**Hand-over note: refrigerator for small kitchens**

I visited a retailer that fits out rented flats and sells to first-time buyers. They want a free-standing household refrigerator with two doors, the freezer above the fresh-food compartment, both hinged on the right. They expect 300,000 a year. It sells at the cheap end, so cost matters more than features.

**Space.** It stands between cupboards 680 mm apart and 500 mm deep, under a wall cupboard 1,750 mm above the floor. The shut doors may stand at most 700 mm from the wall. Two people carry it upstairs: 65 kg at most, empty. Floors are up to 10 mm out of level, and cleaners pull it forward.

**Storage.** At least 290 L gross, of which at least 65 L is freezer. Each shelf takes 180 N. Each door bin takes 60 N, and one bin must hold three 2 L bottles, 100 mm across and 330 mm tall. A drawer takes 8 kg of vegetables.

**Cooling.** In a 32 °C room, food at +5 °C or colder and the freezer at -18 °C or colder. It must keep running in a 43 °C room. The fresh-food side must thaw and get rid of its water by itself; thawing the freezer by hand is accepted.

**Doors.** Each opens at least 110 degrees, to a stop that withstands 30 N pushed at the door's outer edge. No latch, because of children. Neither door may need more than 70 N, wherever along its grip it is pulled. Users must be able to renew a door seal without tools.

**Supply.** 220 V, 60 Hz, at most 130 W, with an earthed 10 A plug to NBR 14136. The socket may be 1.5 m away.

The designer's answer:

**What the brief fixes**

The hard cases are 290 L in a narrow recess, a 43 °C room, and a door pushed against its stop. That push is 30 N x 0.585 m = 17.5 Nm at the hinge. A full lower door weighs about 320 N: four bins at 60 N, and some 80 N of its own.

**Getting the litres into the recess**

1. **Cabinet 600 mm wide, its top at 1,655 mm.** With hinge cover, doors and condenser, the whole is 1,666 x 602 x 629 mm. The 84 mm left under the wall cupboard lets the condenser's warm air out.

2. **A stepped floor.** The compressor stands in a bay 160 mm deep and 209 mm high at the lower rear, and the compartment steps over it. A flat floor above the compressor would cost about 33 L and leave 290 L, with nothing in hand. A taller cabinet would win that back, but would close the air's way out.

3. **Foam where the cold is.** The sides have 50 mm at the freezer and 35 mm at the fresh food. At 0.022 W/mK that leaks 0.022 x 50 / 0.050 = 22 W/m² and 0.022 x 28 / 0.035 = 18 W/m². With 35 mm, the freezer's sides would leak 43% more.

**Cooling without a fan**

4. **Cycle defrost.** A fan-cooled, frost-free circuit needs a fan, a timer and a heater, which a cheap refrigerator can't afford. Melting 0.5 kg of frost in 20 minutes would also take 0.5 x 334,000 / 1,200 = 139 W, above the limit; only a slower thaw would fit. Instead, the thermostat starts the compressor only when the fresh-food evaporator has warmed to +3.5 °C, so its wall thaws at each stop. Water runs through a gutter and a 12 mm tube to a tray on the warm compressor.

5. **Evaporators behind the liners.** Six turns of 7.94 mm aluminium tube wrap the freezer, and a serpentine on a 400 x 474 mm plate cools the fresh food. The liner shields them when someone chips ice. The price is eight crimped joints in the foam, which can't be repaired.

6. **Condenser on the back.** Tubes under the side skins would save the wire grid, but at 45 °C they would raise the leak through the fresh-food sides by (45 - 32) / (32 - 4), or 46%. The grid has 17 runs of 4.76 mm steel tube with 41 wires on each face. The warm liquid then passes behind the front flange round the freezer's opening and keeps dew off there.

7. **Capillary and suction line.** A copper capillary of 0.7 mm bore and 2.6 m length throttles isobutane. It is soldered to the suction line for about 0.7 m, where the returning vapour cools it. An accumulator with a standpipe holds liquid back from the compressor.

**Doors that hold without a latch**

8. **Magnetic gasket.** A soft bellows with 0.5 mm walls lets the magnet follow a slightly bowed door. Its barbed dart snaps into a PVC channel and is meant to pull out by hand.

9. **Three hinges, four bushes.** One 7.94 mm pin in the middle hinge serves both doors. Slots there and wide holes in the top hinge set the doors straight. Acetal collars carry the weight.

10. **Stops close to the pivot.** A lug under each door meets the middle hinge or a 12 mm steel pin at 130 degrees. At 15 mm radius, 17.5 Nm becomes 1,170 N. This keeps the stops small, but makes them the most heavily loaded pieces in the doors.

11. **Bins sunk into the door.** Inside its raised border, or dyke, each door liner sinks 12 mm into the bowed front. The bins are 106 mm deep at the floor, and the second has 363 mm of height for bottles.

**Materials and processes at 300,000 a year**

- **Shell:** 0.46 mm steel, roll formed or stamped. Sides, top and middle rail are spot welded and painted; bottom and back are galvanised and bonded in by the foam. Sides and top in one strip would need a 3.8 m blank, which our machines don't take, so they are three pieces.
- **Frame:** 1.21 mm galvanised steel for base rail and compressor base, painted steel for the corner posts.
- **Liners:** vacuum-formed HIPS with draft and large radii. Injection moulding the larger one would need about 0.524 x 1.116 m x 30 MPa = 17.5 MN of clamping force. Our former needs 6.6 mm sheet at that size, so the wall is 2.3 mm and heavier than I would like.
- **Doors:** painted steel skins between moulded ABS end caps, which form the grips and hide the raw edges.
- **Small mouldings:** mostly ABS, HIPS, PP and clear PS, with even walls and few slides.
- **Hinges:** stamped steel at top and bottom; the middle one is zinc, cast round its pin.
- **Tubes:** CNC bent. The bender takes 6 m, so condenser and freezer evaporator are each in two lengths.
- **Bought:** compressor with terminal box, thermostat, switch, lamp and holder, drier, accumulator, glass, magnets, cord with plug, and fasteners.

**Order of assembly**

1. Weld sides, posts, middle rail and top; paint; lay in the anti-sweat loop.
2. Stick evaporators and four of the eight anchors to the liners on the bench, and set the liners in the shell.
3. Add bottom, drain, suction line with capillary, and back. Seal the holes and foam.
4. Fit condenser, compressor on its base with rollers, and drier. Braze, leak-test, evacuate and charge.
5. Fit cord, gutter, drawer stop, control box and lamp, then shelves and drawer.
6. Build each door from skin, caps and liner; foam it; then add gasket, bushes and bins. Glue the filler into the lower door's grip.
7. Set the lower door in place and fit bottom hinge, feet and middle hinge; then the upper door, top hinge and cover.

**Check against the brief**

- **Recess:** met. 602 mm of 680, 1,666 of 1,750, 629 of 700. The cupboards beside it end behind the cabinet's front, so the doors swing free.
- **Mass:** met by calculation, 53 kg of 65 kg.
- **Volume:** met, with 323 L for the 290 L asked, and 71 L of it freezer for 65 L. The freezer has 487 x 317 x 404 mm (62 L) plus 9 L in its door, or 71 L. The fresh food has 515 x 1,107 x 416 mm (237 L) plus 37 L in the door, less 22 L for step and ribs, or 252 L. The total of about 323 L is 3% under the 334 L in the product's name, so the rating must be measured.
- **Shelves:** met for the glass, missed for its seats. 180 N, spread evenly, x 486 mm / 8 on a section of 320 x 4² / 6 mm³ gives 13 MPa in toughened glass, which may bear about 50 MPa. It has only about 3 mm of flat rib under each side, and a loaded pane needs more. The ribs' inner edges must be formed sharper to widen that flat, trials must show how thin the wall then gets, and the wider seat is to be tested under load.
- **Bins and bottles:** met for the bottles' size, not shown for the load. Three bottles need 300 x 100 x 330 mm, and the second bin has 398 x 106 x 363 mm. Full, they weigh 60 N, and 30 N on a lug's two 3.9 mm pegs is 1.3 MPa in shear. But the lug also levers on its pegs, and HIPS creeps: both are to be worked out, and a full bin tested under lasting load.
- **Drawer:** load to be tested. It holds about 19 L. Drawn right out when full, it could fall on a foot, so after 100 mm its sunken floor meets a HIPS stop, glued to the liner's floor. Some 125 of its 200 mm are then still on the runners. The two overlap by 7 mm, so the drawer comes out only when its front is lifted, for which it has 10 mm under the shelf's trim. How hard a pull the stop and its glue withstand is to be tested.
- **Temperatures at 32 °C:** to be tested. I estimate +4 °C and -22 °C, with the compressor running 55 to 75% of the time.
- **43 °C room:** to be tested. I estimate condensing at 55 °C.
- **Self-thawing:** to be tested.
- **Swing:** met, 130 degrees for both doors, where 110 are asked.
- **Stop at 30 N:** to be tested. I estimate that the weakest piece yields at 40 to 50 N, which is a thin margin. If one yields at 30 N, its stop must move further from the pivot.
- **No latch:** met, only the magnets hold the doors shut.
- **Opening pull:** met by calculation for the upper door, not shown yet for the lower. With a magnet of 30 N/m the lower door needs 29 Nm, which is 56 N at the grip's free end, but would be 102 N at the door's middle and more beyond. So an ABS filler, glued into the lower grip's groove, closes it from the hinge side to 0.43 m from the pin, where the pull is 29 / 0.43 = 67 N. Some 90 mm of groove remains, for four fingers. The hollow above it runs on across the door, since fingers reach the upper grip through it. The upper door needs 16 Nm and would pass 70 N about 60 mm beyond its middle, so its grip ends at the middle, where the pull is 16 / 0.287 = 56 N. A magnet of 20 N/m wouldn't save a groove across the whole door: the middle would need 68 N and the part nearer the hinge would still miss, and trials would have to show whether that magnet seals. With only 3 N to spare on an assumed magnet, the pull is to be measured before release. If it passes 70 N, the magnet must be weaker and its seal proved in trials.
- **Seal renewal:** to be tested. The snap-in dart needs no tool, but the effort by hand isn't known; if it is too great, the barbs must be smaller.
- **Levelling:** met where the floor falls to the front or the back, missed where it falls to one side. The front feet extend 15 mm with the thread fully engaged. The shelves rise 1 degree to the rear, which takes another 9 mm to level, so on a 10 mm fall to the front they keep nearly half of that slope. The feet shorten by only about 2 mm, but a 10 mm fall to the back does the work of those 9 mm and leaves the shelves 10 - 9 = 1 mm from level. A 10 mm fall to one side can't be taken out, since the rear rollers are fixed. Each rear roller must be adjustable by 10 mm from the front, which costs money and must find room under the compressor.
- **Moving:** two rear rollers; to be tested.
- **Input:** met. Compressor 110 W and lamp 2 W make 112 W of the 130 W allowed, at 220 V and 60 Hz.
- **Plug and reach:** met, NBR 14136 on a 1.8 m cord, which reaches 1.5 m to either side of the middle of the cabinet's back.
- **Cost:** not costed. Pieces, tools and assembly are to be costed before release, and the retailer is to be asked for a target price.

The sharper ribs and the adjustable rollers aren't in the model below yet. The ribs hold up its release because someone could be hurt, the rollers because the brief isn't met without them.

design.py (build123d, millimetres) builds the pieces and their assembly, and ends with product, the parts list, where each made piece names the folder of its shop programs. Part 1 of 3:

FILE: design.py
"""The cabinet's front is y = 0."""
from collections import namedtuple
from functools import cache
from itertools import cycle
from math import cos, radians, sin, tan

from build123d import *


UP, DOWN, CUT = (Align.CENTER, Align.CENTER, Align.MIN), (Align.CENTER, Align.CENTER, Align.MAX), Mode.SUBTRACT
FLIP, INWARD = Rot(180, 0, 0), Plane((0, 0, 0), (-1, 0, 0), (0, 1, 0)).location  # z down; z towards the back

DRAFT, FINE_DRAFT, SHUT_OFF = 1, 0.6, 4  # SHUT_OFF leans the edges of moulded windows

# Cabinet
WIDTH, DEPTH, FLOOR, TOP = 600, 515, 36, 1655
SKIN, FOLD = 0.46, 2  # sheet and outer bend radius
FRONT_FLANGE, REAR_FLANGE, APRON, LAP, RELIEF = 30, 18, 43, 15, 3
HEM_T, HEM_LEG = 1.7, 6  # each edge of the openings is hemmed, and the liners lie on the hems
RAIL_W, RAIL_H, RAIL_Z = WIDTH - 2 * FRONT_FLANGE - 0.4, 66, 1241
BAY_W, BAY_Y, BAY_Z = WIDTH - 1.4, 355, 245  # compressor bay
BACK_W, BACK_H = WIDTH - 1, TOP - BAY_Z
BACKING, SCREW_PITCH = (64, 20, 2.66), 25  # tapped plates, welded to the shell and taped over against the foam
M5_CLEAR, TAP_CLEAR, TAP_PILOT, STEM_HOLE, FILL_HOLE = 5.5, 4.5, 3.2, 10, 25
HEIGHT, INSIDE_X, BAY_H, FLOOR_LAP_END = TOP - FLOOR, WIDTH / 2 - SKIN, BAY_Z - FLOOR, BAY_Y - 12
SIDE_SECTION = [(HEM_T / 2 - FRONT_FLANGE, 0), (0, 0), (0, DEPTH), (-REAR_FLANGE, DEPTH)]
LAP_SECTION = [(-INSIDE_X, LAP), (-INSIDE_X, 0), (INSIDE_X, 0), (INSIDE_X, LAP)]
TOP_SECTION = [(0, APRON - HEM_T / 2), (0, 0), (DEPTH, 0), (DEPTH, REAR_FLANGE)]
BAY_SECTION = [(FLOOR_LAP_END + RELIEF, 0), (BAY_Y, 0), (BAY_Y, BAY_H), (DEPTH - RELIEF, BAY_H)]
ANCHOR, ANCHOR_FLANGE, ANCHOR_BORE = (9, 18), (30, 2), (3.4, 16)  # screw bosses in the foam

# Frame: the base rail carries the feet, the corner posts the compressor base and its rollers
FRAME_W, FRAME_T, FRAME_FOLD, FRAME_X = WIDTH - 6, 1.21, 2.5, 289  # FRAME_X: the screws in the shell's flanges
BASE_RAIL_SECTION, BASE_RAIL_Z = [(0, 30), (0, 0), (76, 0), (76, 14)], 52
POST_L, POST_SECTION, POST_FACE = 450, [(0, -30), (0, 0), (1 - REAR_FLANGE, 0)], DEPTH - SKIN - FRAME_T
POST_BASE, POST_EARTH = (10, 22), 200  # holes, from each end

# Compartments: the opening, the height of its middle, the depth and the liner's wall
Room = namedtuple("Room", "w h z depth wall")
FRESH = Room(w=524, h=1116, z=644, depth=472, wall=2.3)  # the thinnest wall that the former draws at this size
FREEZER = Room(w=496, h=326, z=1443, depth=460, wall=1.5)
LINER_R, LINER_EDGE, STEP_R, RIB_R, ROOT_R, MOUTH_R, LINER_W, LINER_LIP = 36, 20, 12, 13, 8, 8, 562, 16
STEP_Y, STEP_Z, FRESH_BACK, SLOPE = BAY_Y - 38, BAY_Z + 37, HEM_T + FRESH.depth, tan(radians(DRAFT))
RIB_SECTION, RIB_FRONT = [(229, 0), (229, -22), (300, -93), (300, 0)], 132
RIB_Z, SHELF_Z = (360, 560, 660, 760, 860, 960), (360, 560, 760, 960)
GLASS, GLASS_Y, TRIM_L = (492, 320, 4), 115, 484
TRIM_SECTION = [(-1.5, -1.5), (9, -1.5), (9, 0), (0, 0), (0, 4), (9, 4), (9, 5.5), (-1.5, 5.5)]
RUNNER_X, RUNNER_Z, RUNNER_FRONT = 130, 112, 70  # two runners on the floor carry and guide the crisper
RUNNER_SECTION = [(RUNNER_X, 0), (RUNNER_X, -55), (RUNNER_X + 70, -55), (RUNNER_X + 45, 0)]
CRISPER, WELL, WELL_BACK, CRISPER_Y, CRISPER_WALL = (436, 200, 235), (2 * RUNNER_X - 7.2, 110, 19), 25, 208, 2.5
CRISPER_STOP, CRISPER_STOP_Y, CRISPER_OUT = (100, 16, 13), 70.9, 100  # the crisper's well meets the stop, unless its front is lifted
ICE_TRAY, ICE_PITCH, ICE_AT, EGG_TRAY, EGG_PITCH = (236, 96, 26), (37, 43), (-90, 160), (290, 60, 18), 46

# Doors: the skin's ends and the bins' rims count from the door's foot, the caps' rims from each end
DOOR_W, DOOR_BACK, CORNER_Y, CORNER_R, BOW_R, SLANT = 596, -12, -43, 14, 1330, 12
Door = namedtuple("Door", "z h skin caps room bins")
LOWER = Door(z=54, h=1180, skin=(3, 1141), caps=("plain", "scoop"), room=FRESH, bins=(170, 395, 760, 980))
UPPER = Door(z=1248, h=408, skin=(4, 385), caps=("lip", "brow"), room=FREEZER, bins=(170,))
SMILE, SMILE_FROM = 16, -46  # the seams and the grip between the doors dip towards the middle
CAPS = {"plain": (1, 11, 0), "scoop": (-1, 45, SMILE), "lip": (1, 21, SMILE), "brow": (-1, 32, 0)}  # way into the door, rim, dip
CAP_WALL, CAP_GAP, CAP_EDGE, CAP_STOCK = 2.5, 0.35, 3, 12
DOOR_FLANGE, NOTCH, BACK_LIP = 12, 5, 12
CAP_FRONT = CORNER_Y - DOOR_W / 2 * tan(radians(SLANT)) + BOW_R * (1 / cos(radians(SLANT)) - 1) - CAP_GAP - CAP_WALL
SCOOP = [(-8, -47), (7, -23), (14, -23), (16, -43), (30, -43), (34, 8), (-8, 8)]
SCOOP_ENDS, SCOOP_SINK = [(222, -50), (262, 8)], [(250, -5), (259, 8)]
FILLER, FILLER_ENDS = [(16.5, -23.5), (16.2, -43), (29.8, -43), (29.5, -23.5)], [(221.7, -50), (261.7, 8)]
FILLER_CORE, FILLER_CORE_ENDS = [(18.5, -25.5), (18.2, -45), (27.8, -45), (27.5, -25.5)], [(WIDTH / 2, -60), (WIDTH / 2, 0)]
GROOVE_X, FILLER_WALL = -143, 2  # from here to the hinge the groove is filled, since the door would pull too hard there
LIP, LIP_ENDS = [(1, 8), (0.4, 1.6), (6, -13), (12, -13), (15, 8)], [(165, -14), (235, 8)]
LIP_FACET = (157, -69, 0), (-3, 8, 5.5)  # a point on the facet at the lip's end, and the way into the lip
BADGE_W, BADGE_H, BADGE_T = 346, 21, 0.8
BROW = [(-8, -46), (0.7, -46), (1, -11), (13, 4), (-8, 4)]
BROW_ENDS = [(BADGE_W / 2, -46), (BADGE_W / 2 + 0.5, -11), (204, 4)]
BADGE_R = BOW_R + CAP_GAP + CAP_WALL - 0.8
DOOR_LINER_T, DOOR_LINER_W, RIM_INSET = 1.2, 547, 24.5
WELL_SINK = 12  # inside its dyke, a door's liner sinks into the bow
DYKE_H, DYKE_GAP, DYKE_IN, DYKE_END, DYKE_DRAFT = 70, 7, 424, 30, 5  # at this draft the pegs' holes look over the facing dyke
SEAL_X, SEAL_INSET, MAGNET, MAGNET_Z = 279, 19, (10, 3), 9.1
CHANNEL_W, CHANNEL_H, CHANNEL_T, CHANNEL_WING, CHANNEL_SLOT = 8.8, 6.5, 1.2, 13, 4  # the gasket's seat is extruded, since the former draws no undercut
WING_T, WING_LAND = 0.7, 2.5  # the channel's wings bear at their edges only, and stand clear of the caps' gates
GASKET_DART = [(0.6, -4.8), (2.8, -1.6), (2.4, -CHANNEL_T), (0.8, -3), (0.8, 0), (9, 0)]  # its barbs catch behind the channel's lips
GASKET_HALF = [(9, 1.1), (4.6, 3), (9, 5.2), (5.5, 7.3), (5.5, 0.3 - DOOR_BACK - CHANNEL_T)]  # bellows and magnet pocket: walls 0.5, squeezed 0.3
GASKET_AIR = [(8.4, 0.8), (3.4, 3), (8, 5.2), (4.9, 7.1)]
BIN, BIN_WALL, HOOK = (405, 113, 80), 2.2, (423, 38, 12)  # a 2 L bottle stands in the second bin
LUG, LUG_Y, PEG_D, PEG_PITCH, PEG_HEAD = (32, 10, 10), 36, 4, 14, (8, 1.6)
BIN_Y = DOOR_BACK - WELL_SINK + 0.3 + BIN[1] / 2

# Hinges and feet
PIVOT_X, PIVOT_Y, SWING = 287, -26, 130
PIN_D, PIN_L, SHANK_D, TAIL_D, SHOULDER_D = 7.94, 16, 6, 8, 12  # SHANK_D and TAIL_D are riveted in the top and bottom hinge
BUSH_D, BUSH_L, BUSH_FLANGE, BOSS_D = 12, 16, (16, 1.6), 17
STOP, STOP_R, STOP_END, STOP_HEEL, STOP_H = (22, 9), 15, 2, 7, {"lip": 11, "plain": 12}  # a lug under each door, along its front
SHUT, OPEN, STOP_PIN, STOP_PIN_H = Rot(0, 0, SLANT), Rot(0, 0, SLANT + SWING), (STOP_END + 4, -STOP_R), 12
SHOULDER_H, COLLAR_H = LOWER.z - BUSH_FLANGE[1] - FLOOR, UPPER.z - BUSH_FLANGE[1] - RAIL_Z  # each carries a door
END_PLAY, SLOT_L, SETTING_D = 1.4, 8.5, 7.5  # the doors are set by slots in the middle hinge and wide holes in the top one
HINGE_T, HINGE_W, HINGE_Y, HINGE_FOLD, JOGGLE = 3.42, 20, 37.5, 7, 4
HINGE_SECTION = [(PIVOT_Y - 10, JOGGLE), (-2, JOGGLE), (7, 0), (62, 0)]
COVER, COVER_Y, COVER_WALL = (26, 116, 11, 11, 3.5), 19, 1.5
COVER_NOTCH = [(-COVER[1], 0), (8 - COVER_Y, 0), (-COVER_Y - 4, JOGGLE - 0.5), (-COVER[1], JOGGLE - 0.5)]  # clears the door
LEAF, LEAF_X, ARM, ARM_STOP_H = (76, 4, 22), 249.5, (16, 5), 9  # the middle hinge's leaf, the middle of its screws, its arm
FOOT_D, FOOT_H, FOOT_RIBS, FOOT_AT, HUB_Z, STEM, STEM_Z = 54, 29, 16, (-19, -26), 26.5, (8, 30, 13, 5.3), 21
BRACKET_T, BRACKET = 4.76, [(-31, -36, 10), (10, -36, 9), (13.5, -14, 3), (13.5, 30, 3), (9, 60, 6), (-31, 60, 6)]  # x, y, radius
BRACKET_PINS = [Pos(0, PIVOT_Y), Pos(0, PIVOT_Y) * OPEN * Pos(*STOP_PIN)]  # pivot and stop
BRACKETS = [Pos(PIVOT_X, 0, FLOOR), Pos(-242, 22, FLOOR) * Rot(0, 0, -90)]  # the left one stands back

# Compressor bay and drain
BASE_SECTION = [(BAY_Y, 45), (BAY_Y, 0), (POST_FACE, 0), (POST_FACE, 29)]
BASE_FRONT, EARTH_AT, LOCK_T = (258, 35), (190, 470), 0.6  # screws
MOUNT_NUT, EARTH_NUT = (6, 10, 5), (4, 7, 3.5)  # square weld nuts DIN 928: thread, side, height
ROLLER_D, ROLLER_W, ROLLER_AT, AXLE_D = 30, 24, (258, 494), 6
FORK_T, FORK_FOLD, FORK_L, FORK_W, FORK_H = 1.52, 3, 150, 28, 30  # each fork is a beam from flange to flange of the base
CLIP_GROOVE = 5, FORK_W / 2 + 0.1, FORK_W / 2 + 0.85  # DIN 6799 5: diameter, from, to
FORK_SECTION = [(-FORK_W / 2, FORK_H), (-FORK_W / 2, 0), (FORK_W / 2, 0), (FORK_W / 2, FORK_H)]
SHELL, PUMP_Y, PUMP_FEET, GROMMET_H = (165, 145, 147), 437, (170, 70), (13, 15.5, 20)
STUB_X, STUB_Z, STUD_D, TERMINAL_Z, STARTER = 118, 175, 8, 50, (56, 60, 52)
FENCE, FENCE_T, FENCE_BARB = (48, 20), 1.5, (10, 0.7, 4)  # round the compressor's terminals: the starter's box clips over it
CORD_D, CORD_X, CORD_Y, CORD_PITCH, CORD_RUNS, PLUG_L = 6.5, (50, -280), 580, 45, 4, 36  # the mains cord lies in loops behind the cabinet
TRAY, GUTTER, GUTTER_Z, DRAIN_D, DRAIN_WALL, DRAIN_Z = (180, 130, 30), (420, 30, 24), 334, 12, 1, (239, 308)
BASE_TOP, PUMP_Z, DRAIN_Y = FLOOR + FRAME_T, FLOOR + FRAME_T + GROMMET_H[0], FRESH_BACK - GUTTER[1] / 2

# Refrigerant circuit: each tube has its diameter, wall and bend radius; all joints stand upright
STEEL_TUBE, COLD_TUBE, PLATE_TUBE = (4.76, 0.7, 20), (7.94, 0.75, 34), (7.94, 0.75, 25)
SUCTION_TUBE, CAPILLARY_TUBE, SENSOR_TUBE, SOCKET = (6.35, 0.75, 20), (2, 0.65, 30), (7.94, 1, (20, 50)), 10
RISER_Y, SUCTION_X, FEED_X, LOOP_X = 487, -200, -216, 289
LOOP_IN, LOOP_OUT, LOOP_CROSS = (-160, 503), (-235, RISER_Y), 330  # the loop's tails hang clear of the bay's walls, for the torch
LOOP_END, FEED_END, LINK_END, RETURN_END = 165, 900, 1150, 1020
COUPLING_L, DRIER_L, ACCUMULATOR_D, ACCUMULATOR_L = 24, 90, 19, 100
CHAMBER, STANDPIPE_H, PORT_D, OIL_HOLE = (17, 76), 66, 4, 0.5  # inside the accumulator
GRID_X, GRID_Y, GRID_TOP, GRID_PITCH, GRID_RUNS = 255, 545, 1250, 56, 17
WIRE_D, WIRES, WIRE_PITCH, WIRE_L = 1.5, 41, 10, (GRID_RUNS - 1) * GRID_PITCH + 16  # WIRES on each face of the condenser
WIRE_SPAN = STEEL_TUBE[0] + WIRE_D - 0.04  # the wires are welded in pairs, with the tube between them
CLIP_T, CLIP_W, CLIP_X, CLIP_HOLE, CLIP_SECTION = 0.91, 20, 221, 15, [(34, 0), (0, 0), (0, -24)]
PLATE, PLATE_Z, PLATE_X, PLATE_PITCH, PLATE_RUNS = (400, 474, 0.61), 905, 170, 66, 7
FOIL_T, FOILS = 0.1, {"long": (390, 58), "short": (250, 58), "plate": (250, 32)}  # aluminium tape over the cold tubes: length, span
TURNS_Y, COIL_AT, COIL_SIDE, COIL_TURNS = range(390, 89, -60), (-192, 402, 50), 86, 6
SPLICE_X, SPLICE_TURN, SPLICE_OFF = 215, 3, 2.3  # the bender takes 6 m: condenser and freezer tube are in two lengths

# Control box on the right wall: its z points into the compartment, its x to the back
BOX_Y, BOX_Z, HOUSING, LENS, BOX_WALL, EAR = 66, 1100, (130, 70, 50, 8, 5), (86, 70, 50, 8, 5), 2, 43
SWITCH_D, HOLDER_D, WIRES_X, THERMOSTAT, KNOB, DIAL = 16, 26, -28, (40, 36, 28), (38, 19), 120
HOLDER_FLATS = 23  # across two flats, which keep the holder from turning with the lamp
HARNESS_X, HARNESS_Y, HARNESS_D, HARNESS_HOLE = 280, 400, 9, 15
SENSOR_Z, SENSOR_END = BOX_Z + 20, -60  # the thermostat's phial lies beside the evaporator's last run


# The tubes' centre lines, each in the direction of flow
def zigzag(x, y, z, pitch, runs):
    """Corners of a serpentine whose first run starts at x."""
    return [(x * (-1) ** (i + end), y, z + i * pitch) for i in range(runs) for end in (0, 1)]


def wound(size, y):
    """From the freezer's middle to the tube that lies on its liner."""
    return size / 2 - (y - HEM_T) * SLOPE + FREEZER.wall + COLD_TUBE[0] / 2


def spliced(points, corner, fitting_at):
    """The two tubes that meet in a fitting before that corner."""
    ends = [tuple((fitting_at * Pos(0, 0, -depth)).position) for depth in (COUPLING_L - SOCKET, SOCKET)]
    return [*points[:corner], ends[0]], [ends[1], *points[corner:]]


def condenser_paths():
    runs = zigzag(GRID_X, GRID_Y, GRID_TOP, -GRID_PITCH, GRID_RUNS)
    riser, over, drop, under = GRID_X + 20, STUB_Z + 45, 20 - GRID_X, LOOP_END - 65
    return spliced([(STUB_X, PUMP_Y, STUB_Z - SOCKET), (STUB_X, PUMP_Y, over), (STUB_X, GRID_Y, over), (riser, GRID_Y, over),
                    (riser, GRID_Y, GRID_TOP), *runs[1:-1], (drop, GRID_Y, runs[-1][2]), (drop, GRID_Y, under),
                    (*LOOP_IN, under), (*LOOP_IN, LOOP_END + 2 * SOCKET - COUPLING_L)], GRID_RUNS + 4, GRID_SPLICE)


def loop_path():
    y, start, top, end = SKIN + STEEL_TUBE[0] / 2, RAIL_Z + 50, TOP - 14, RAIL_Z + 15
    first, last = [[(*tail, LOOP_END), (*tail, LOOP_CROSS), (-LOOP_X, tail[1], LOOP_CROSS), (-LOOP_X, tail[1], z), (-LOOP_X, y, z)]
                   for tail, z in ((LOOP_IN, start), (LOOP_OUT, end))]
    return [*first, (-LOOP_X, y, top), (LOOP_X, y, top), (LOOP_X, y, end), *last[::-1]]


def capillary_path():
    (x, y, z), half, beside = COIL_AT, COIL_SIDE / 2, SUCTION_X - (SUCTION_TUBE[0] + CAPILLARY_TUBE[0]) / 2
    corners = [(x - half, y - half), (x + half, y - half), (x + half, y + half), (x - half, y + half)]
    coil = [(*corners[i % 4], z + i) for i in range(4 * COIL_TURNS - 2)]
    return [(*LOOP_OUT, LOOP_END + 2 * SOCKET - DRIER_L), (*LOOP_OUT, z), *coil, (beside, RISER_Y, coil[-1][2]),
            (beside, RISER_Y, FEED_END - 70), (FEED_X, RISER_Y, FEED_END - 35), (FEED_X, RISER_Y, FEED_END + 2 * SOCKET - COUPLING_L)]


def freezer_turns():
    """Corners of the tube round the freezer's liner, from where it reaches the roof."""
    points = []
    for turn, y in enumerate(TURNS_Y):
        x, z, off = wound(FREEZER.w, y), wound(FREEZER.h, y), SPLICE_OFF * (turn == SPLICE_TURN)
        points += [(-x - off, y, FREEZER.z - z), (-x - off, y, FREEZER.z + z), (x, y, FREEZER.z + z), (x, y, FREEZER.z - z)]
    return [(FEED_X, *points[1][1:]), *points[2:]]


def freezer_paths():
    turns = freezer_turns()
    return spliced([(FEED_X, RISER_Y, FEED_END), (FEED_X, RISER_Y, turns[0][2]), *turns[:-1],
                    (LINK_X, TURNS_Y[-1], RAIL_Z), (LINK_X, RISER_Y, RAIL_Z), (LINK_X, RISER_Y, LINK_END)], 4 * SPLICE_TURN + 2, COLD_SPLICE)


def plate_path():
    low, high = RUNS_Z[0], RUNS_Z[-1]
    return [(LINK_X, RISER_Y, LINK_END + 2 * SOCKET - COUPLING_L), (LINK_X, RISER_Y, low), *zigzag(PLATE_X, RUNS_Y, low, PLATE_PITCH, PLATE_RUNS)[:-1],
            (SUCTION_X + 60, RUNS_Y, high), (SUCTION_X, RISER_Y, high), (SUCTION_X, RISER_Y, RETURN_END)]


def foil_places():
    """A strip on each straight of the freezer's tube but the spliced one, on each run of the plate, and on the sensor tube."""
    turns, ways = [Vector(point) for point in freezer_turns()], cycle([(0, SLOPE, 1), (1, SLOPE, 0), (0, SLOPE, -1), (-1, SLOPE, 0)])
    legs = [Plane((a + b) / 2, b - a, way).location for a, b, way in zip(turns, turns[1:], ways)]
    runs = [*[(0, RUNS_Y, z) for z in RUNS_Z], (SENSOR_END + FOILS["plate"][0] / 2 + 5, RUNS_Y, SENSOR_Z)]
    return {"long": legs[::2], "short": [leg for leg in legs[1::2] if leg is not legs[4 * SPLICE_TURN - 1]], "plate": [Pos(run) * INWARD for run in runs]}


def suction_path():
    x, y, low, high = SUCTION_X + 15, PUMP_Y - 10, STUB_Z - 75, STUB_Z + 45
    return [(SUCTION_X, RISER_Y, RETURN_END + 2 * SOCKET - ACCUMULATOR_L), (SUCTION_X, RISER_Y, low), (x, y, low), (x, y, high),
            (-STUB_X, PUMP_Y, high), (-STUB_X, PUMP_Y, STUB_Z - SOCKET)]


# Places that two or more pieces share
TOP_AT, BACK_AT = Pos(0, 0, TOP) * Rot(0, 180, 0), Pos(0, DEPTH, TOP - BACK_H / 2) * Plane.ZX.location
RAIL_AT, PLATE_AT = Pos(0, 0, RAIL_Z) * INWARD, Pos(0, FRESH_BACK + FRESH.wall, PLATE_Z) * INWARD
MIDDLE_AT, BASE_RAIL_AT = Pos(PIVOT_X, PIVOT_Y, RAIL_Z), Pos(0, SKIN, FLOOR + SKIN)

SIDES = [Pos(side * WIDTH / 2, 0, TOP - HEIGHT / 2) for side in (1, -1)]
POSTS = [Pos(side * INSIDE_X, DEPTH - SKIN, FLOOR + POST_L / 2) * Rot(0, 90 - 90 * side, 0) for side in (1, -1)]
BACKINGS = [(Pos(PIVOT_X, HINGE_Y, TOP - SKIN) * FLIP * Rot(0, 0, 90), HINGE_T),  # each with the thickness that its screws hold
            (Pos(LEAF_X, SKIN, RAIL_Z) * INWARD, LEAF[1]), (Pos(-LEAF_X, SKIN, RAIL_Z) * INWARD, 0),
            *[(place * Pos(0, HINGE_Y, SKIN + FRAME_T) * Rot(0, 0, 90), BRACKET_T + FRAME_T) for place in BRACKETS],
            *[(Pos(side * BASE_FRONT[0], BAY_Y - SKIN, FLOOR + BASE_FRONT[1]) * Rot(90, 0, 0), FRAME_T) for side in (1, -1)]]
SCREWS = [place * Pos(side * SCREW_PITCH / 2, 0, -SKIN - thick) * FLIP for place, thick in BACKINGS for side in (-1, 1)]
FEET = [place * Pos(*FOOT_AT, -FLOOR) for place in BRACKETS]
FORKS = [Pos(side * ROLLER_AT[0], (BAY_Y + POST_FACE) / 2, FLOOR) * FLIP * Rot(0, 0, 90) for side in (1, -1)]
AXLES = [Pos(side * ROLLER_AT[0], ROLLER_AT[1], ROLLER_D / 2) * Rot(0, -side * 90, 0) for side in (1, -1)]
CLIPS = [Pos(side * CLIP_X, DEPTH + SKIN, GRID_TOP - run * GRID_PITCH - STEEL_TUBE[0] / 2) for run in (1, GRID_RUNS - 2) for side in (1, -1)]
CLIP_SCREWS = [place * Pos(0, CLIP_T, -CLIP_HOLE) * INWARD for place in CLIPS]

BASE_SCREWS = [Pos(side * FRAME_X, DEPTH, FLOOR + z) * INWARD for side in (1, -1) for z in POST_BASE]
BACK_SCREWS = [Pos(side * FRAME_X, DEPTH + SKIN, FLOOR + POST_L / 2) * INWARD for side in (1, -1)]
FRONT_SCREWS = [Pos(side * FRAME_X, 0, BASE_RAIL_Z) * Rot(90, 0, 0) for side in (1, -1)]
EARTHS = [Pos(*EARTH_AT, BASE_TOP), Pos(FRAME_X, DEPTH + SKIN, FLOOR + POST_L - POST_EARTH) * INWARD]  # on the base; through back, side and post
EARTH_NUTS = [place * Pos(0, 0, -thick) * FLIP for place, thick in zip(EARTHS, (FRAME_T, FRAME_T + 2 * SKIN))]
MOUNTS = [Pos(x * PUMP_FEET[0] / 2, PUMP_Y + y * PUMP_FEET[1] / 2, BASE_TOP) for x in (1, -1) for y in (1, -1)]
STARTER_AT = Pos((SHELL[0] + STARTER[0]) / 2, PUMP_Y, PUMP_Z + TERMINAL_Z)
PLUG_AT = Pos(CORD_X[0] + CORD_PITCH / 2, CORD_Y + CORD_RUNS * CORD_PITCH + PLUG_L, 0)
LINK_X = wound(FREEZER.w, TURNS_Y[-1])
LINK_AT, REDUCER_AT = Pos(LINK_X, RISER_Y, LINK_END + SOCKET), Pos(FEED_X, RISER_Y, FEED_END + SOCKET)
ACCUMULATOR_AT = Pos(SUCTION_X, RISER_Y, RETURN_END + SOCKET)
GRID_SPLICE = Pos(SPLICE_X - COUPLING_L / 2, GRID_Y, GRID_TOP - GRID_RUNS // 2 * GRID_PITCH) * Rot(0, -90, 0)
COLD_SPLICE = Pos(-wound(FREEZER.w, TURNS_Y[SPLICE_TURN]) - SPLICE_OFF, TURNS_Y[SPLICE_TURN], FREEZER.z)
WALL = Pos(FRESH.w / 2 - (BOX_Y - HEM_T) * SLOPE, BOX_Y, BOX_Z) * Rot(0, 0, DRAFT) * Plane((0, 0, 0), (0, 1, 0), (-1, 0, 0)).location
HOUSING_AT, LENS_AT = WALL * Pos(HOUSING[0] / 2, 0), WALL * Pos(HOUSING[0] + LENS[0] / 2, 0)
BOX_SCREWS = [place * Pos(0, side * EAR, BOX_WALL) for place in (HOUSING_AT, LENS_AT) for side in (1, -1)]
SWITCH_AT, HOLDER_AT = [HOUSING_AT * Pos(side * (HOUSING[0] - HOUSING[2] * SLOPE) / 2, 0, HOUSING[2] / 2) * Rot(0, side * (90 - DRAFT), 0) for side in (-1, 1)]
DIAL_AT = HOUSING_AT * Pos(0, 0, HOUSING[2] - BOX_WALL)
WIRES_AT = (HOUSING_AT * Pos(WIRES_X, 0)).position
HARNESS = [(HARNESS_X, HARNESS_Y, BAY_Z - 5), (HARNESS_X, HARNESS_Y, BOX_Z), (HARNESS_X, WIRES_AT.Y, BOX_Z), tuple(WIRES_AT)]
RUNS_Y, RUNS_Z = FRESH_BACK + FRESH.wall + PLATE[2] + PLATE_TUBE[0] / 2, [SENSOR_Z - (i + 0.5) * PLATE_PITCH for i in range(PLATE_RUNS)][::-1]
SENSOR_AT = HOUSING_AT * Pos(WIRES_X, BOX_Z - SENSOR_Z)
SENSOR = [tuple((SENSOR_AT * Pos(0, 0, z)).position) for z in (3, -24)]
SENSOR += [(SENSOR[1][0], RUNS_Y, SENSOR_Z), (SENSOR_END, RUNS_Y, SENSOR_Z)]
ANCHORS = [*[place * Pos(0, 0, -BOX_WALL - FRESH.wall * cos(radians(DRAFT))) * FLIP for place in BOX_SCREWS], *[place * Pos(0, 0, -CLIP_T - SKIN) * FLIP for place in CLIP_SCREWS]]
SEALS = [(Pos(HARNESS_X, HARNESS_Y, BAY_Z), HARNESS_HOLE), (Pos(SUCTION_X - 6, RISER_Y, BAY_Z), FILL_HOLE),  # holes that rubber closes
         (Pos(0, BAY_Y, FLOOR + BAY_H / 2) * Rot(90, 0, 0), FILL_HOLE)]
BAY_HOLES = [*SEALS, *[(Pos(*tail, BAY_Z), 6) for tail in (LOOP_IN, LOOP_OUT)], (Pos(0, DRAIN_Y, BAY_Z), DRAIN_D + 1)]
LINER_HOLES = [*[(place, TAP_CLEAR) for place in BOX_SCREWS], (HOUSING_AT * Pos(WIRES_X, 0), HARNESS_D), (SENSOR_AT, 8.3),
               (Pos(0, DRAIN_Y, STEP_Z - 3) * FLIP, DRAIN_D + 0.1)]


# Shapes that many pieces start from
def sheet(plane, points, thick, length, *radii):
    """Bent sheet, centred on the plane: the points run along one face, and the metal lies on their left."""
    with BuildPart() as part:
        with BuildSketch(plane):
            with BuildLine() as face:
                Polyline(*points)
                for corner, radius in zip(points[1:-1], cycle(radii or [FOLD])):
                    fillet(face.vertices().sort_by_distance(corner)[0], radius)
                offset(amount=thick, side=Side.LEFT)
            make_face()
        extrude(amount=length / 2, both=True)
    return part.part


def hem(length):
    """An edge along x that is folded back on itself. Its crest lies on y = 0, its face on z = 0."""
    with BuildPart() as part:
        with BuildSketch(Plane.YZ), Locations((HEM_LEG, HEM_T / 2)):
            SlotOverall(2 * HEM_LEG, HEM_T)
            SlotOverall(2 * (HEM_LEG - SKIN), HEM_T - 2 * SKIN, mode=CUT)
            Rectangle(2 * HEM_LEG, 2 * HEM_T, align=(Align.MIN, Align.CENTER), mode=CUT)
        extrude(amount=length / 2, both=True)
    return part.part


def hemmed(length, width):
    with BuildPart() as part:
        Box(length, width - HEM_T, SKIN, align=UP)
        with PolarLocations(0, 2):
            add(Pos(0, -width / 2) * hem(length))
    return part.part


def tube(points, d, wall, radius):
    """Tube along the points; without a wall, the room that it takes."""
    with BuildPart() as part:
        with BuildLine():
            FilletPolyline(*points, radius=radius)
        with BuildSketch(Plane(points[0], z_dir=Vector(points[1]) - points[0])):
            Circle(d / 2)
            if wall:
                Circle(d / 2 - wall, mode=CUT)
        sweep()
    return part.part


def tub(a, b, depth, corner, edge, grow=0, draft=DRAFT):
    """Drafted block that stands on z = 0, with round corners and a round far edge."""
    with BuildPart() as part:
        with BuildSketch():
            RectangleRounded(a + 2 * grow, b + 2 * grow, corner + grow)
        extrude(amount=depth + grow, taper=draft)
        if edge:
            fillet(part.edges().group_by(Axis.Z)[-1], edge + grow)
    return part.part


def post(d, height):
    """Drafted boss or core pin."""
    with BuildPart() as part:
        Cone(d / 2, d / 2 - height * tan(radians(FINE_DRAFT)), height, align=UP)
    return part.part


def turned(*profile):
    with BuildPart() as part:
        with BuildSketch(Plane.XZ):
            Polygon(*profile)
        revolve(axis=Axis.Z)
    return part.part


def plate(a, b, thick, corner):
    with BuildPart() as part:
        with BuildSketch():
            RectangleRounded(a, b, corner)
        extrude(amount=thick)
    return part.part


def mirrored(half):
    return [*half, *[(-x, y) for x, y in half[::-1]]]


def placed(piece, places):
    return [place * piece for place in places]


def pierce(places, d, frame=Location(), reach=12):
    """Holes along z of each place, in the piece being built, which stands at frame."""
    with Locations(*[frame.inverse() * place for place in places]):
        Cylinder(d / 2, 2 * reach, mode=CUT)


# Cabinet. No machine here takes a blank of 3.8 m: sides and top are three pieces
def make_side_panel():
    """Its front flange is hemmed along each liner, and flat where the rails lap it."""
    with BuildPart() as part:
        add(sheet(Plane.XY, SIDE_SECTION, SKIN, HEIGHT))
        for room in (FRESH, FREEZER):
            add(Plane.ZX.shift_origin((-FRONT_FLANGE, 0, room.z - FLOOR - HEIGHT / 2)) * hem(room.h + 2 * LINER_LIP))
        pierce([*BASE_SCREWS[:2], BACK_SCREWS[0], FRONT_SCREWS[0], EARTHS[1]], TAP_CLEAR, SIDES[0])
    return part.part


def make_left_side_panel():
    return make_side_panel().mirror(Plane.YZ)


def pan(section, lap_end):
    """Panel between the sides' flanges, with a hemmed apron and a lap against each side."""
    with BuildPart() as part:
        add(sheet(Plane.YZ, section, SKIN, RAIL_W))
        add(Pos(0, 0, APRON) * Rot(-90, 0, 0) * hem(RAIL_W))
        add(sheet(Plane.XZ.offset(-(RELIEF + lap_end) / 2), LAP_SECTION, SKIN, lap_end - RELIEF))
    return part.part


def make_top_panel():
    with BuildPart() as part:
        add(pan(TOP_SECTION, DEPTH - RELIEF))
        pierce(SCREWS[:2], M5_CLEAR, TOP_AT)
    return part.part


def make_bottom_panel():
    with BuildPart() as part:
        add(pan([*TOP_SECTION[:2], BAY_SECTION[0]], FLOOR_LAP_END))
        add(sheet(Plane.YZ, BAY_SECTION, SKIN, BAY_W))
        add(sheet(Plane.YZ, [BAY_SECTION[-1], (DEPTH, BAY_H), (DEPTH, BAY_H + REAR_FLANGE)], SKIN, RAIL_W))
        with Locations(*[(side * INSIDE_X, DEPTH, BAY_H) for side in (1, -1)]):  # notches for the corner posts
            Box(2 * FRAME_T + 0.6, 2 - 2 * POST_SECTION[0][1], 2, mode=CUT)
        pierce(SCREWS[6:], M5_CLEAR, Pos(0, 0, FLOOR))
        pierce(FEET[1:], STEM_HOLE)
        for place, d in BAY_HOLES:
            pierce([place], d, Pos(0, 0, FLOOR))
    return part.part


def make_back_panel():
    with BuildPart() as part:
        add(hemmed(BACK_H, BACK_W))
        pierce(CLIP_SCREWS + BACK_SCREWS + EARTHS[1:], TAP_CLEAR, BACK_AT)
    return part.part


def make_middle_rail():
    with BuildPart() as part:
        add(hemmed(RAIL_W, RAIL_H))
        pierce(SCREWS[2:6], M5_CLEAR, RAIL_AT)
    return part.part


def base_rail_form():
    return sheet(Plane.YZ, BASE_RAIL_SECTION, FRAME_T, FRAME_W, FRAME_FOLD)


def make_base_rail():
    with BuildPart() as part:
        add(base_rail_form())
        for places, d in ((SCREWS[6:10], M5_CLEAR), (FRONT_SCREWS, TAP_PILOT), ([FEET[1] * Pos(0, 0, FLOOR)], STEM_HOLE)):
            pierce(places, d, BASE_RAIL_AT)
    return part.part


def post_form():
    return sheet(Plane.XY, POST_SECTION, FRAME_T, POST_L, FRAME_FOLD)


def make_corner_post():
    """Alike at both ends, so that it serves left and right."""
    with BuildPart() as part:
        add(post_form())
        pierce([Pos(FRAME_X - INSIDE_X, 0, end * (POST_L / 2 - z)) * INWARD for z in (*POST_BASE, POST_EARTH) for end in (1, -1)], TAP_CLEAR)
        pierce(BACK_SCREWS[:1], TAP_PILOT, POSTS[0])
    return part.part


def anchor_form():
    with BuildPart() as part:
        add([post(*ANCHOR_FLANGE), post(*ANCHOR)])
        fillet(part.edges().filter_by_position(Axis.Z, 1, 3).filter_by(GeomType.CIRCLE).sort_by(SortBy.RADIUS)[0], 1)
    return part.part


def make_screw_anchor():
    with BuildPart() as part:
        add(anchor_form())
        add(post(*ANCHOR_BORE), mode=CUT)
    return part.part


def make_backing_plate():
    with BuildPart() as part:
        add(plate(*BACKING, 4))
        with GridLocations(SCREW_PITCH, 0, 2, 1):
            Hole(5 / 2)  # M5
    return part.part


def hump(points, front, radius, inset):
    """A rib or step that comes forward out of a liner's back wall, and tapers to this section at its front."""
    grow = DEPTH * SLOPE - inset
    with BuildPart() as part:
        with BuildSketch() as section:
            Polygon(*points)
            offset(amount=grow, kind=Kind.INTERSECTION)
            fillet(section.vertices(), radius + 1 + grow)
        extrude(amount=DEPTH - inset, taper=DRAFT)
        fillet(part.edges().group_by(Axis.Z)[-1], radius - inset)
    return Pos(0, 0, front + DEPTH) * Rot(0, 180, 0) * part.part


@cache
def liner_form(room, grow):
    """A compartment along z, grown by its liner's wall, on the plate that forms the flange."""
    with BuildPart() as part:
        add(tub(room.w, room.h, room.depth, LINER_R, LINER_EDGE, grow))
        if room is FRESH:  # the step over the compressor bay, the shelves' ribs and the crisper's runners
            add(Pos(0, STEP_Z - room.z) * hump(mirrored([(WIDTH, -STEP_Z), (WIDTH, 0)]), STEP_Y, LINER_EDGE, grow), mode=CUT)
            fillet(part.edges(Select.NEW), STEP_R + grow)
            rib, runner = hump(RIB_SECTION, RIB_FRONT, RIB_R, grow), hump(RUNNER_SECTION, RUNNER_FRONT, RIB_R, grow)
            side = [*[Pos(0, z - room.z) * rib for z in RIB_Z], Pos(0, RUNNER_Z - room.z) * runner]
            add(side + [one.mirror(Plane.YZ) for one in side], mode=CUT)
            fillet(part.edges(Select.NEW), ROOT_R + grow)
        with Locations((0, 0, grow)):
            Box(LINER_W, room.h + 2 * LINER_LIP, 10, align=DOWN)
        fillet(part.faces().filter_by(Plane.XY).sort_by(Axis.Z)[1].inner_wires()[0].edges(), MOUTH_R - grow)
    return part.part


def liner_at(room):
    return Pos(0, HEM_T, room.z) * INWARD


def make_freezer_liner():
    with BuildPart() as part:
        add(liner_form(FREEZER, FREEZER.wall))
        add(liner_form(FREEZER, 0), mode=CUT)
    return part.part


def make_fresh_liner():
    with BuildPart() as part:
        add(liner_form(FRESH, FRESH.wall))
        add(liner_form(FRESH, 0), mode=CUT)
        for place, d in LINER_HOLES:
            pierce([place], d, liner_at(FRESH))
    return part.part


def foam_room():
    """The room between the steel shell and the liners."""
    with BuildPart() as part:
        with BuildSketch(Plane.YZ) as section:
            Polygon((0, FLOOR), (BAY_Y, FLOOR), (BAY_Y, BAY_Z), (DEPTH, BAY_Z), (DEPTH, TOP), (0, TOP))
            offset(amount=-SKIN, kind=Kind.INTERSECTION)
            fillet(section.vertices(), FOLD + SKIN)
        extrude(amount=INSIDE_X, both=True)
        chamfer([edge for face in part.faces().filter_by(Axis.X) for edge in face.edges()], FOLD)
        with Locations((0, DEPTH - 1, TOP - BACK_H / 2)):
            Box(WIDTH - 2 * REAR_FLANGE, 2, BACK_H - 2 * REAR_FLANGE)
        with Locations(*[(side * WIDTH / 2, y / 2, z) for side in (1, -1) for y, z in ((DEPTH, TOP), (0, FLOOR))]):
            Box(4 * SKIN, 2 * DEPTH, 2 * LAP, mode=CUT)
        add([liner_at(room) * liner_form(room, room.wall) for room in (FRESH, FREEZER)], mode=CUT)
    return part.part


def foamed_in():
    """All that the foam closes round."""
    tubes = [(loop_path(), STEEL_TUBE), *[(path, COLD_TUBE) for path in freezer_paths()], (plate_path(), PLATE_TUBE), (SENSOR, SENSOR_TUBE),
             (suction_path()[:3], SUCTION_TUBE), (capillary_path()[-4:], CAPILLARY_TUBE), (HARNESS, (HARNESS_D, 0, 12))]
    with BuildPart() as part:
        add([tube(points, d + 0.1, 0, radius) for points, (d, _, radius) in tubes])
        add([one for kind, places in foil_places().items() for one in placed(foil_form(kind, 0.3), places)])
        add([place * fitting(12, COUPLING_L, 8, 8, bored=False) for place in (LINK_AT, COLD_SPLICE, REDUCER_AT)])
        add(ACCUMULATOR_AT * fitting(ACCUMULATOR_D, ACCUMULATOR_L, 8, 8, bored=False))
        add([PLATE_AT * make_evaporator_plate(), EARTH_NUTS[1] * weld_nut(*EARTH_NUT), *[place * plate(*BACKING, 4) for place, _ in BACKINGS]])
        add([BASE_RAIL_AT * base_rail_form(), *placed(post_form(), POSTS), *placed(Pos(0, 0, -0.1) * anchor_form(), ANCHORS), *[place * grommet(d) for place, d in SEALS]])
        with Locations(Pos(0, DRAIN_Y, DRAIN_Z[0])):
            Cylinder(DRAIN_D / 2, DRAIN_Z[1] - DRAIN_Z[0], align=UP)
        with Locations(*SCREWS, *FRONT_SCREWS, *BACK_SCREWS, EARTHS[1]):
            Cylinder(5 / 2, 17, align=DOWN)
        with Locations(FEET[1]):
            Cylinder(STEM_HOLE / 2, STEM_Z + 36, align=UP)
    return part.part


def make_cabinet_foam():
    with BuildPart() as part:
        add(foam_room())
        add(foamed_in(), mode=CUT)
    return part.part


# Doors
def door_front(grow=0):
    """Corners and bend radii of a door's bowed front, from above."""
    x, y = DOOR_W / 2 + grow, CORNER_Y - grow * tan(radians(45 - SLANT / 2))
    return [(-x, y), (0, y - x * tan(radians(SLANT))), (x, y)], [FOLD, CORNER_R + grow, BOW_R + grow, CORNER_R + grow, FOLD]


def door_block(grow, back, z, height, draft=0):
    front, radii = door_front(grow)
    with BuildPart() as part:
        with BuildSketch(Plane.XY.offset(z)):
            with BuildLine():
                FilletPolyline((front[0][0], back), *front, (front[2][0], back), radius=radii, close=True)
            make_face()
        extrude(amount=height, dir=(0, 0, 1), taper=draft)
    return part.part


def skin_section():
    (front, radii), x = door_front(), DOOR_W / 2
    return [(DOOR_FLANGE - x, DOOR_BACK), (-x, DOOR_BACK), *front, (x, DOOR_BACK), (x - DOOR_FLANGE, DOOR_BACK)], radii


def skin(door):
    """Bowed sheet whose back flanges stop short of the caps."""
    (points, radii), (low, high) = skin_section(), door.skin
    with BuildPart() as part:
        add(sheet(Plane.XY.offset((low + high) / 2), points, SKIN, high - low, *radii))
        for z, name in zip((0, door.h), door.caps):
            with Locations((0, DOOR_BACK, z)):
                Box(WIDTH, 2 * NOTCH, 2 * CAPS[name][1] + 1, mode=CUT)
    return part.part


def make_lower_skin():
    return skin(LOWER)


def make_upper_skin():
    return skin(UPPER)

def bowed(section, ends, grow, dip=0):
    """A section (y from the cap's front) carried round the bow, between the ends of a front view."""
    lean = radians(dip)
    radius = (BOW_R + CAP_GAP + CAP_WALL) * cos(lean)
    with BuildPart() as part:
        with BuildSketch(Plane.YZ.shift_origin((0, CAP_FRONT, 0))):
            Polygon(*section)
            offset(amount=grow, kind=Kind.INTERSECTION)
        revolve(axis=Axis((0, CAP_FRONT + radius * cos(lean), radius * sin(lean)), (0, -sin(lean), cos(lean))))
        with BuildSketch(Plane.XZ):
            Polygon(*mirrored(ends))
            offset(amount=grow, kind=Kind.INTERSECTION)
        extrude(amount=-2 * CAP_FRONT, mode=Mode.INTERSECT)
    return part.part

def stop_lug(name, wall):
    """The lug that ends a door's swing, or with a wall its hollow. The lower one has a saddle for the stop pin."""
    (length, width), height = STOP, STOP_H[name]
    with BuildPart() as part:
        add(Pos(STOP_END - length / 2, -STOP_R, CAP_EDGE) * FLIP * tub(length - 2 * wall, width - 2 * wall, height + CAP_EDGE - wall, 1, 0, draft=FINE_DRAFT))
        with BuildSketch(Plane.XZ), Locations((STOP_END, 0)):
            RectangleRounded(2 * (length - wall), 2 * (height - wall), STOP_HEEL - wall)
        extrude(amount=2 * STOP_R, mode=Mode.INTERSECT)
        if name == "plain":
            add(Pos(*STOP_PIN, -height) * post(SHOULDER_D + 0.3 + 2 * wall, 2 * height), mode=CUT)
    return Pos(PIVOT_X, PIVOT_Y) * SHUT * part.part


def cap_form(name, wall=0):
    """A cap's outside, or with a wall its hollow. Its end face lies on z = 0."""
    way, rim, _ = CAPS[name]
    height = rim + CAP_STOCK
    with BuildPart() as part:
        add(door_block(CAP_GAP + CAP_WALL - wall, DOOR_BACK - wall, way * height, way * (wall - height), FINE_DRAFT))
        if not wall:
            fillet(part.faces().sort_by(Axis.Z)[0 if way > 0 else -1].edges(), CAP_EDGE)
        if name in STOP_H:
            add(stop_lug(name, wall))
        if name == "brow":  # bevel, and the seat of the badge
            add(bowed(BROW, BROW_ENDS, 0.8 * wall), mode=CUT)
        if name == "lip":
            facet = Plane(LIP_FACET[0], z_dir=LIP_FACET[1]).offset(wall)
            half = bowed(LIP, LIP_ENDS, -wall).split(facet).split(Plane((wall, 0, 0), z_dir=(1, 0, SLOPE)))
            add(half.mirror(Plane.YZ))  # only on the half away from the hinge
        if name == "scoop":
            add(bowed(SCOOP, SCOOP_ENDS, wall, SMILE), mode=CUT)
            with BuildSketch(Plane.XZ):
                Polygon(*mirrored(SCOOP_SINK))
                offset(amount=wall, kind=Kind.INTERSECTION)
            extrude(amount=-CAP_FRONT, mode=CUT)
    return part.part


def past_rim(name):
    """All that lies past a cap's rim."""
    way, rim, dip = CAPS[name]
    z, drop = way * rim, (SMILE_FROM - CAP_FRONT) * tan(radians(dip))
    with BuildPart() as part:
        with BuildSketch(Plane.YZ):
            Polygon((-200, z - drop), (CAP_FRONT, z - drop), (SMILE_FROM, z), (200, z), (200, way * 200), (-200, way * 200))
        extrude(amount=DOOR_W, both=True)
    return part.part


def cap_window(name):
    """The opening in a cap's back wall, through which the foam reaches the liner."""
    way = CAPS[name][0]
    with BuildPart() as part:
        with BuildSketch(Plane.XY.offset(way * BACK_LIP)), Locations((0, DOOR_BACK - NOTCH + 30)):
            Rectangle(DOOR_W - 2 * DOOR_FLANGE, 60)
        extrude(amount=way * 50, taper=-SHUT_OFF)
    return part.part


@cache
def cap(name):
    """Shell over the skin's end, with a pad for the gate and a boss for the bush."""
    way, rim, _ = CAPS[name]
    with BuildPart() as part:
        add(cap_form(name))
        add([cap_form(name, CAP_WALL), past_rim(name), cap_window(name)], mode=CUT)
        with Locations((0, DOOR_BACK - 1.1, way * (min(rim, BACK_LIP) - 1))):
            Box(10, 2, 2)
        with Locations(Pos(PIVOT_X, PIVOT_Y) * Rot(90 - 90 * way, 0, 0)):
            add(Pos(0, 0, 1) * post(BOSS_D, BUSH_L + CAP_WALL))
            add(post(BUSH_D, BUSH_L + 1), mode=CUT)
    return part.part


def make_top_cap():
    return cap("brow")


def make_lip_cap():
    return cap("lip")


def make_scoop_cap():
    return cap("scoop")


def make_bottom_cap():
    return cap("plain")


def make_badge():
    with BuildPart() as part:
        with BuildSketch():
            with Locations((0, BADGE_R)):
                Circle(BADGE_R + BADGE_T)
                Circle(BADGE_R, mode=CUT)
            Rectangle(BADGE_W - 1, 100, mode=Mode.INTERSECT)
        extrude(amount=BADGE_H)
    return part.part


def make_groove_filler():
    """Open below, and at the hinge's end, where the scoop's own end closes it."""
    with BuildPart() as part:
        add(bowed(FILLER, FILLER_ENDS, 0, SMILE).split(Plane((GROOVE_X, 0, 0), z_dir=(1, 0, -SLOPE))))
        add(bowed(FILLER_CORE, FILLER_CORE_ENDS, 0, SMILE).split(Plane((GROOVE_X + FILLER_WALL, 0, 0), z_dir=(1, 0, -SLOPE))), mode=CUT)
    return part.part


def make_bush():
    (d, t), r, bore, lean = BUSH_FLANGE, BUSH_D / 2 + 0.04, PIN_D / 2 + 0.11, BUSH_L * tan(radians(FINE_DRAFT))
    return turned((bore + 0.5, -t), (d / 2, -t), (d / 2, 0), (r, 0), (r - lean, BUSH_L), (bore + lean, BUSH_L), (bore, 0), (bore, 0.5 - t))


def dyke_at(door, inset):
    return Pos(0, door.room.z - door.z - door.h / 2, DOOR_LINER_T - inset)


def door_well(door, inset):
    """The hollow inside a dyke, where the bins hang."""
    h, spread = door.room.h - 2 * (DYKE_GAP + DYKE_END), 2 * (DYKE_H - inset) * tan(radians(DYKE_DRAFT))
    return dyke_at(door, inset) * Pos(0, 0, DYKE_H) * FLIP * tub(DYKE_IN + spread, h + spread, DYKE_H + WELL_SINK - inset, 20, 6, inset, DYKE_DRAFT)


@cache
def door_liner_form(door, inset):
    """A door liner's face along z, or with an inset its foam side: a flat rim, and the dyke that enters the opening."""
    with BuildPart() as part:
        with Locations((0, 0, DOOR_LINER_T - inset)):
            Box(DOOR_LINER_W, door.h - 2 * RIM_INSET, WELL_SINK + 4, align=DOWN)
        add(dyke_at(door, inset) * tub(door.room.w - 2 * DYKE_GAP, door.room.h - 2 * DYKE_GAP, DYKE_H + inset, 30, 8, -inset, DYKE_DRAFT))
        fillet(part.faces().filter_by(Plane.XY).sort_by(Axis.Z)[1].inner_wires()[0].edges(), 6 + inset)
        add(door_well(door, inset), mode=CUT)
        fillet(part.faces().sort_by(Axis.Z)[-1].inner_wires()[0].edges(), 6 - inset)
    return part.part


def door_liner_at(door):
    return Pos(0, DOOR_BACK - DOOR_LINER_T, door.h / 2) * INWARD


def lug_places(door):
    x, lean = DYKE_IN / 2 + (LUG_Y - DOOR_BACK) * tan(radians(DYKE_DRAFT)), tan(radians(DYKE_DRAFT))
    return [Plane((side * x, LUG_Y, z - BIN_WALL - LUG[1] / 2), (side * lean, 1, 0), (-side, lean, 0)).location for z in door.bins for side in (1, -1)]


def peg_places(door):
    return [place * Pos(side * PEG_PITCH / 2, 0) for place in lug_places(door) for side in (1, -1)]


def door_liner(door):
    with BuildPart() as part:
        add(door_liner_form(door, 0))
        add(door_liner_form(door, DOOR_LINER_T), mode=CUT)
        pierce(peg_places(door), PEG_D, door_liner_at(door), 4)
    return part.part


def make_lower_door_liner():
    return door_liner(LOWER)


def make_upper_door_liner():
    return door_liner(UPPER)


def door_room(door):
    """The room in the skin, which reaches through the caps' open backs into the liner's dyke."""
    with BuildPart() as part:
        add(door_block(-SKIN, DOOR_BACK - DOOR_LINER_T, CAP_WALL, door.h - 2 * CAP_WALL))
        add(door_liner_at(door) * door_well(door, DOOR_LINER_T), mode=CUT)
        add(door_liner_at(door) * door_liner_form(door, DOOR_LINER_T))
    return part.part


def door_foam(door):
    with BuildPart() as part:
        add(door_room(door))
        add([Pos(0, 0, z) * cap(name) for z, name in zip((0, door.h), door.caps)], mode=CUT)
        with BuildSketch(Plane.XZ.offset(-DOOR_BACK)), Locations((0, door.h / 2)):
            for width, mode in ((CHANNEL_W, Mode.ADD), (-CHANNEL_W, CUT)):
                Rectangle(2 * SEAL_X + width, door.h - 2 * SEAL_INSET + width, mode=mode)
        extrude(amount=CHANNEL_H - CHANNEL_T, mode=CUT)
        pierce(peg_places(door), PEG_HEAD[0], reach=DOOR_LINER_T + PEG_HEAD[1])
    return Part(part.solids().sort_by(SortBy.VOLUME)[-1:])


def make_lower_door_foam():
    return door_foam(LOWER)


def make_upper_door_foam():
    return door_foam(UPPER)


def mitred(outline, holes, length):
    """Profile along x, its ends mitred so that y points out of the frame."""
    with BuildPart() as part:
        with BuildSketch(Plane.YZ):
            Polygon(*outline)
            for hole in holes:
                Polygon(*hole, mode=CUT)
        extrude(amount=length, both=True)
        for end in (1, -1):
            split(bisect_by=Plane((end * length / 2, 0, 0), z_dir=(-end, 1, 0)))
    return part.part


GASKET = mirrored(GASKET_DART + GASKET_HALF), [mirrored(GASKET_AIR), mirrored([(MAGNET[0] / 2, MAGNET_Z + side * MAGNET[1] / 2) for side in (-1, 1)])]
CHANNEL = mirrored([(CHANNEL_W / 2, -CHANNEL_H), (CHANNEL_W / 2, -WING_T), (CHANNEL_WING - WING_LAND, -WING_T), (CHANNEL_WING - WING_LAND, -CHANNEL_T),
                    (CHANNEL_WING, -CHANNEL_T), (CHANNEL_WING, 0), (CHANNEL_SLOT / 2, 0),
                    (CHANNEL_SLOT / 2, -CHANNEL_T), (CHANNEL_W / 2 - CHANNEL_T, -CHANNEL_T), (CHANNEL_W / 2 - CHANNEL_T, CHANNEL_T - CHANNEL_H)])
SEAL_L = {"cross": 2 * SEAL_X, "long": LOWER.h - 2 * SEAL_INSET, "short": UPPER.h - 2 * SEAL_INSET}


def make_cross_gasket():
    return mitred(*GASKET, SEAL_L["cross"])


def make_long_gasket():
    return mitred(*GASKET, SEAL_L["long"])


def make_short_gasket():
    return mitred(*GASKET, SEAL_L["short"])


def make_cross_channel():
    """One wing lies on the door's skin or cap, the other on its liner's rim."""
    return mitred(CHANNEL, [], SEAL_L["cross"])


def make_long_channel():
    return mitred(CHANNEL, [], SEAL_L["long"])


def make_short_channel():
    return mitred(CHANNEL, [], SEAL_L["short"])


def make_magnet(kind):
    return mitred(GASKET[1][1], [], SEAL_L[kind])


def seal_places(door, turns):
    """Gaskets on a door: 0 and 180 degrees are its top and bottom, 90 and 270 its sides."""
    return [Pos(0, DOOR_BACK + CHANNEL_T, door.z + door.h / 2) * INWARD * Rot(0, 0, a) * Pos(0, SEAL_X if a % 180 else door.h / 2 - SEAL_INSET) for a in turns]


def bin_lug(peg):
    length, width, height = LUG
    with BuildPart() as part:
        add(tub(length, width, height, 3, 0, draft=0.5))
        add(Pos(0, 0, height) * FLIP * tub(length - 4.4, width - 4.4, height - 2, 1, 0, draft=0.5), mode=CUT)
        with GridLocations(PEG_PITCH, 0, 2, 1):
            add(FLIP * peg)
    return part.part


def staked_peg():
    (d, high), r = PEG_HEAD, PEG_D / 2 - 0.05
    return turned((0, 0), (r, 0), (r, DOOR_LINER_T), (d / 2, DOOR_LINER_T), (d / 2 - 0.6, DOOR_LINER_T + high), (0, DOOR_LINER_T + high))

def make_bin_lug():
    """Its two pegs are heat staked behind the door's liner."""
    return bin_lug(staked_peg())
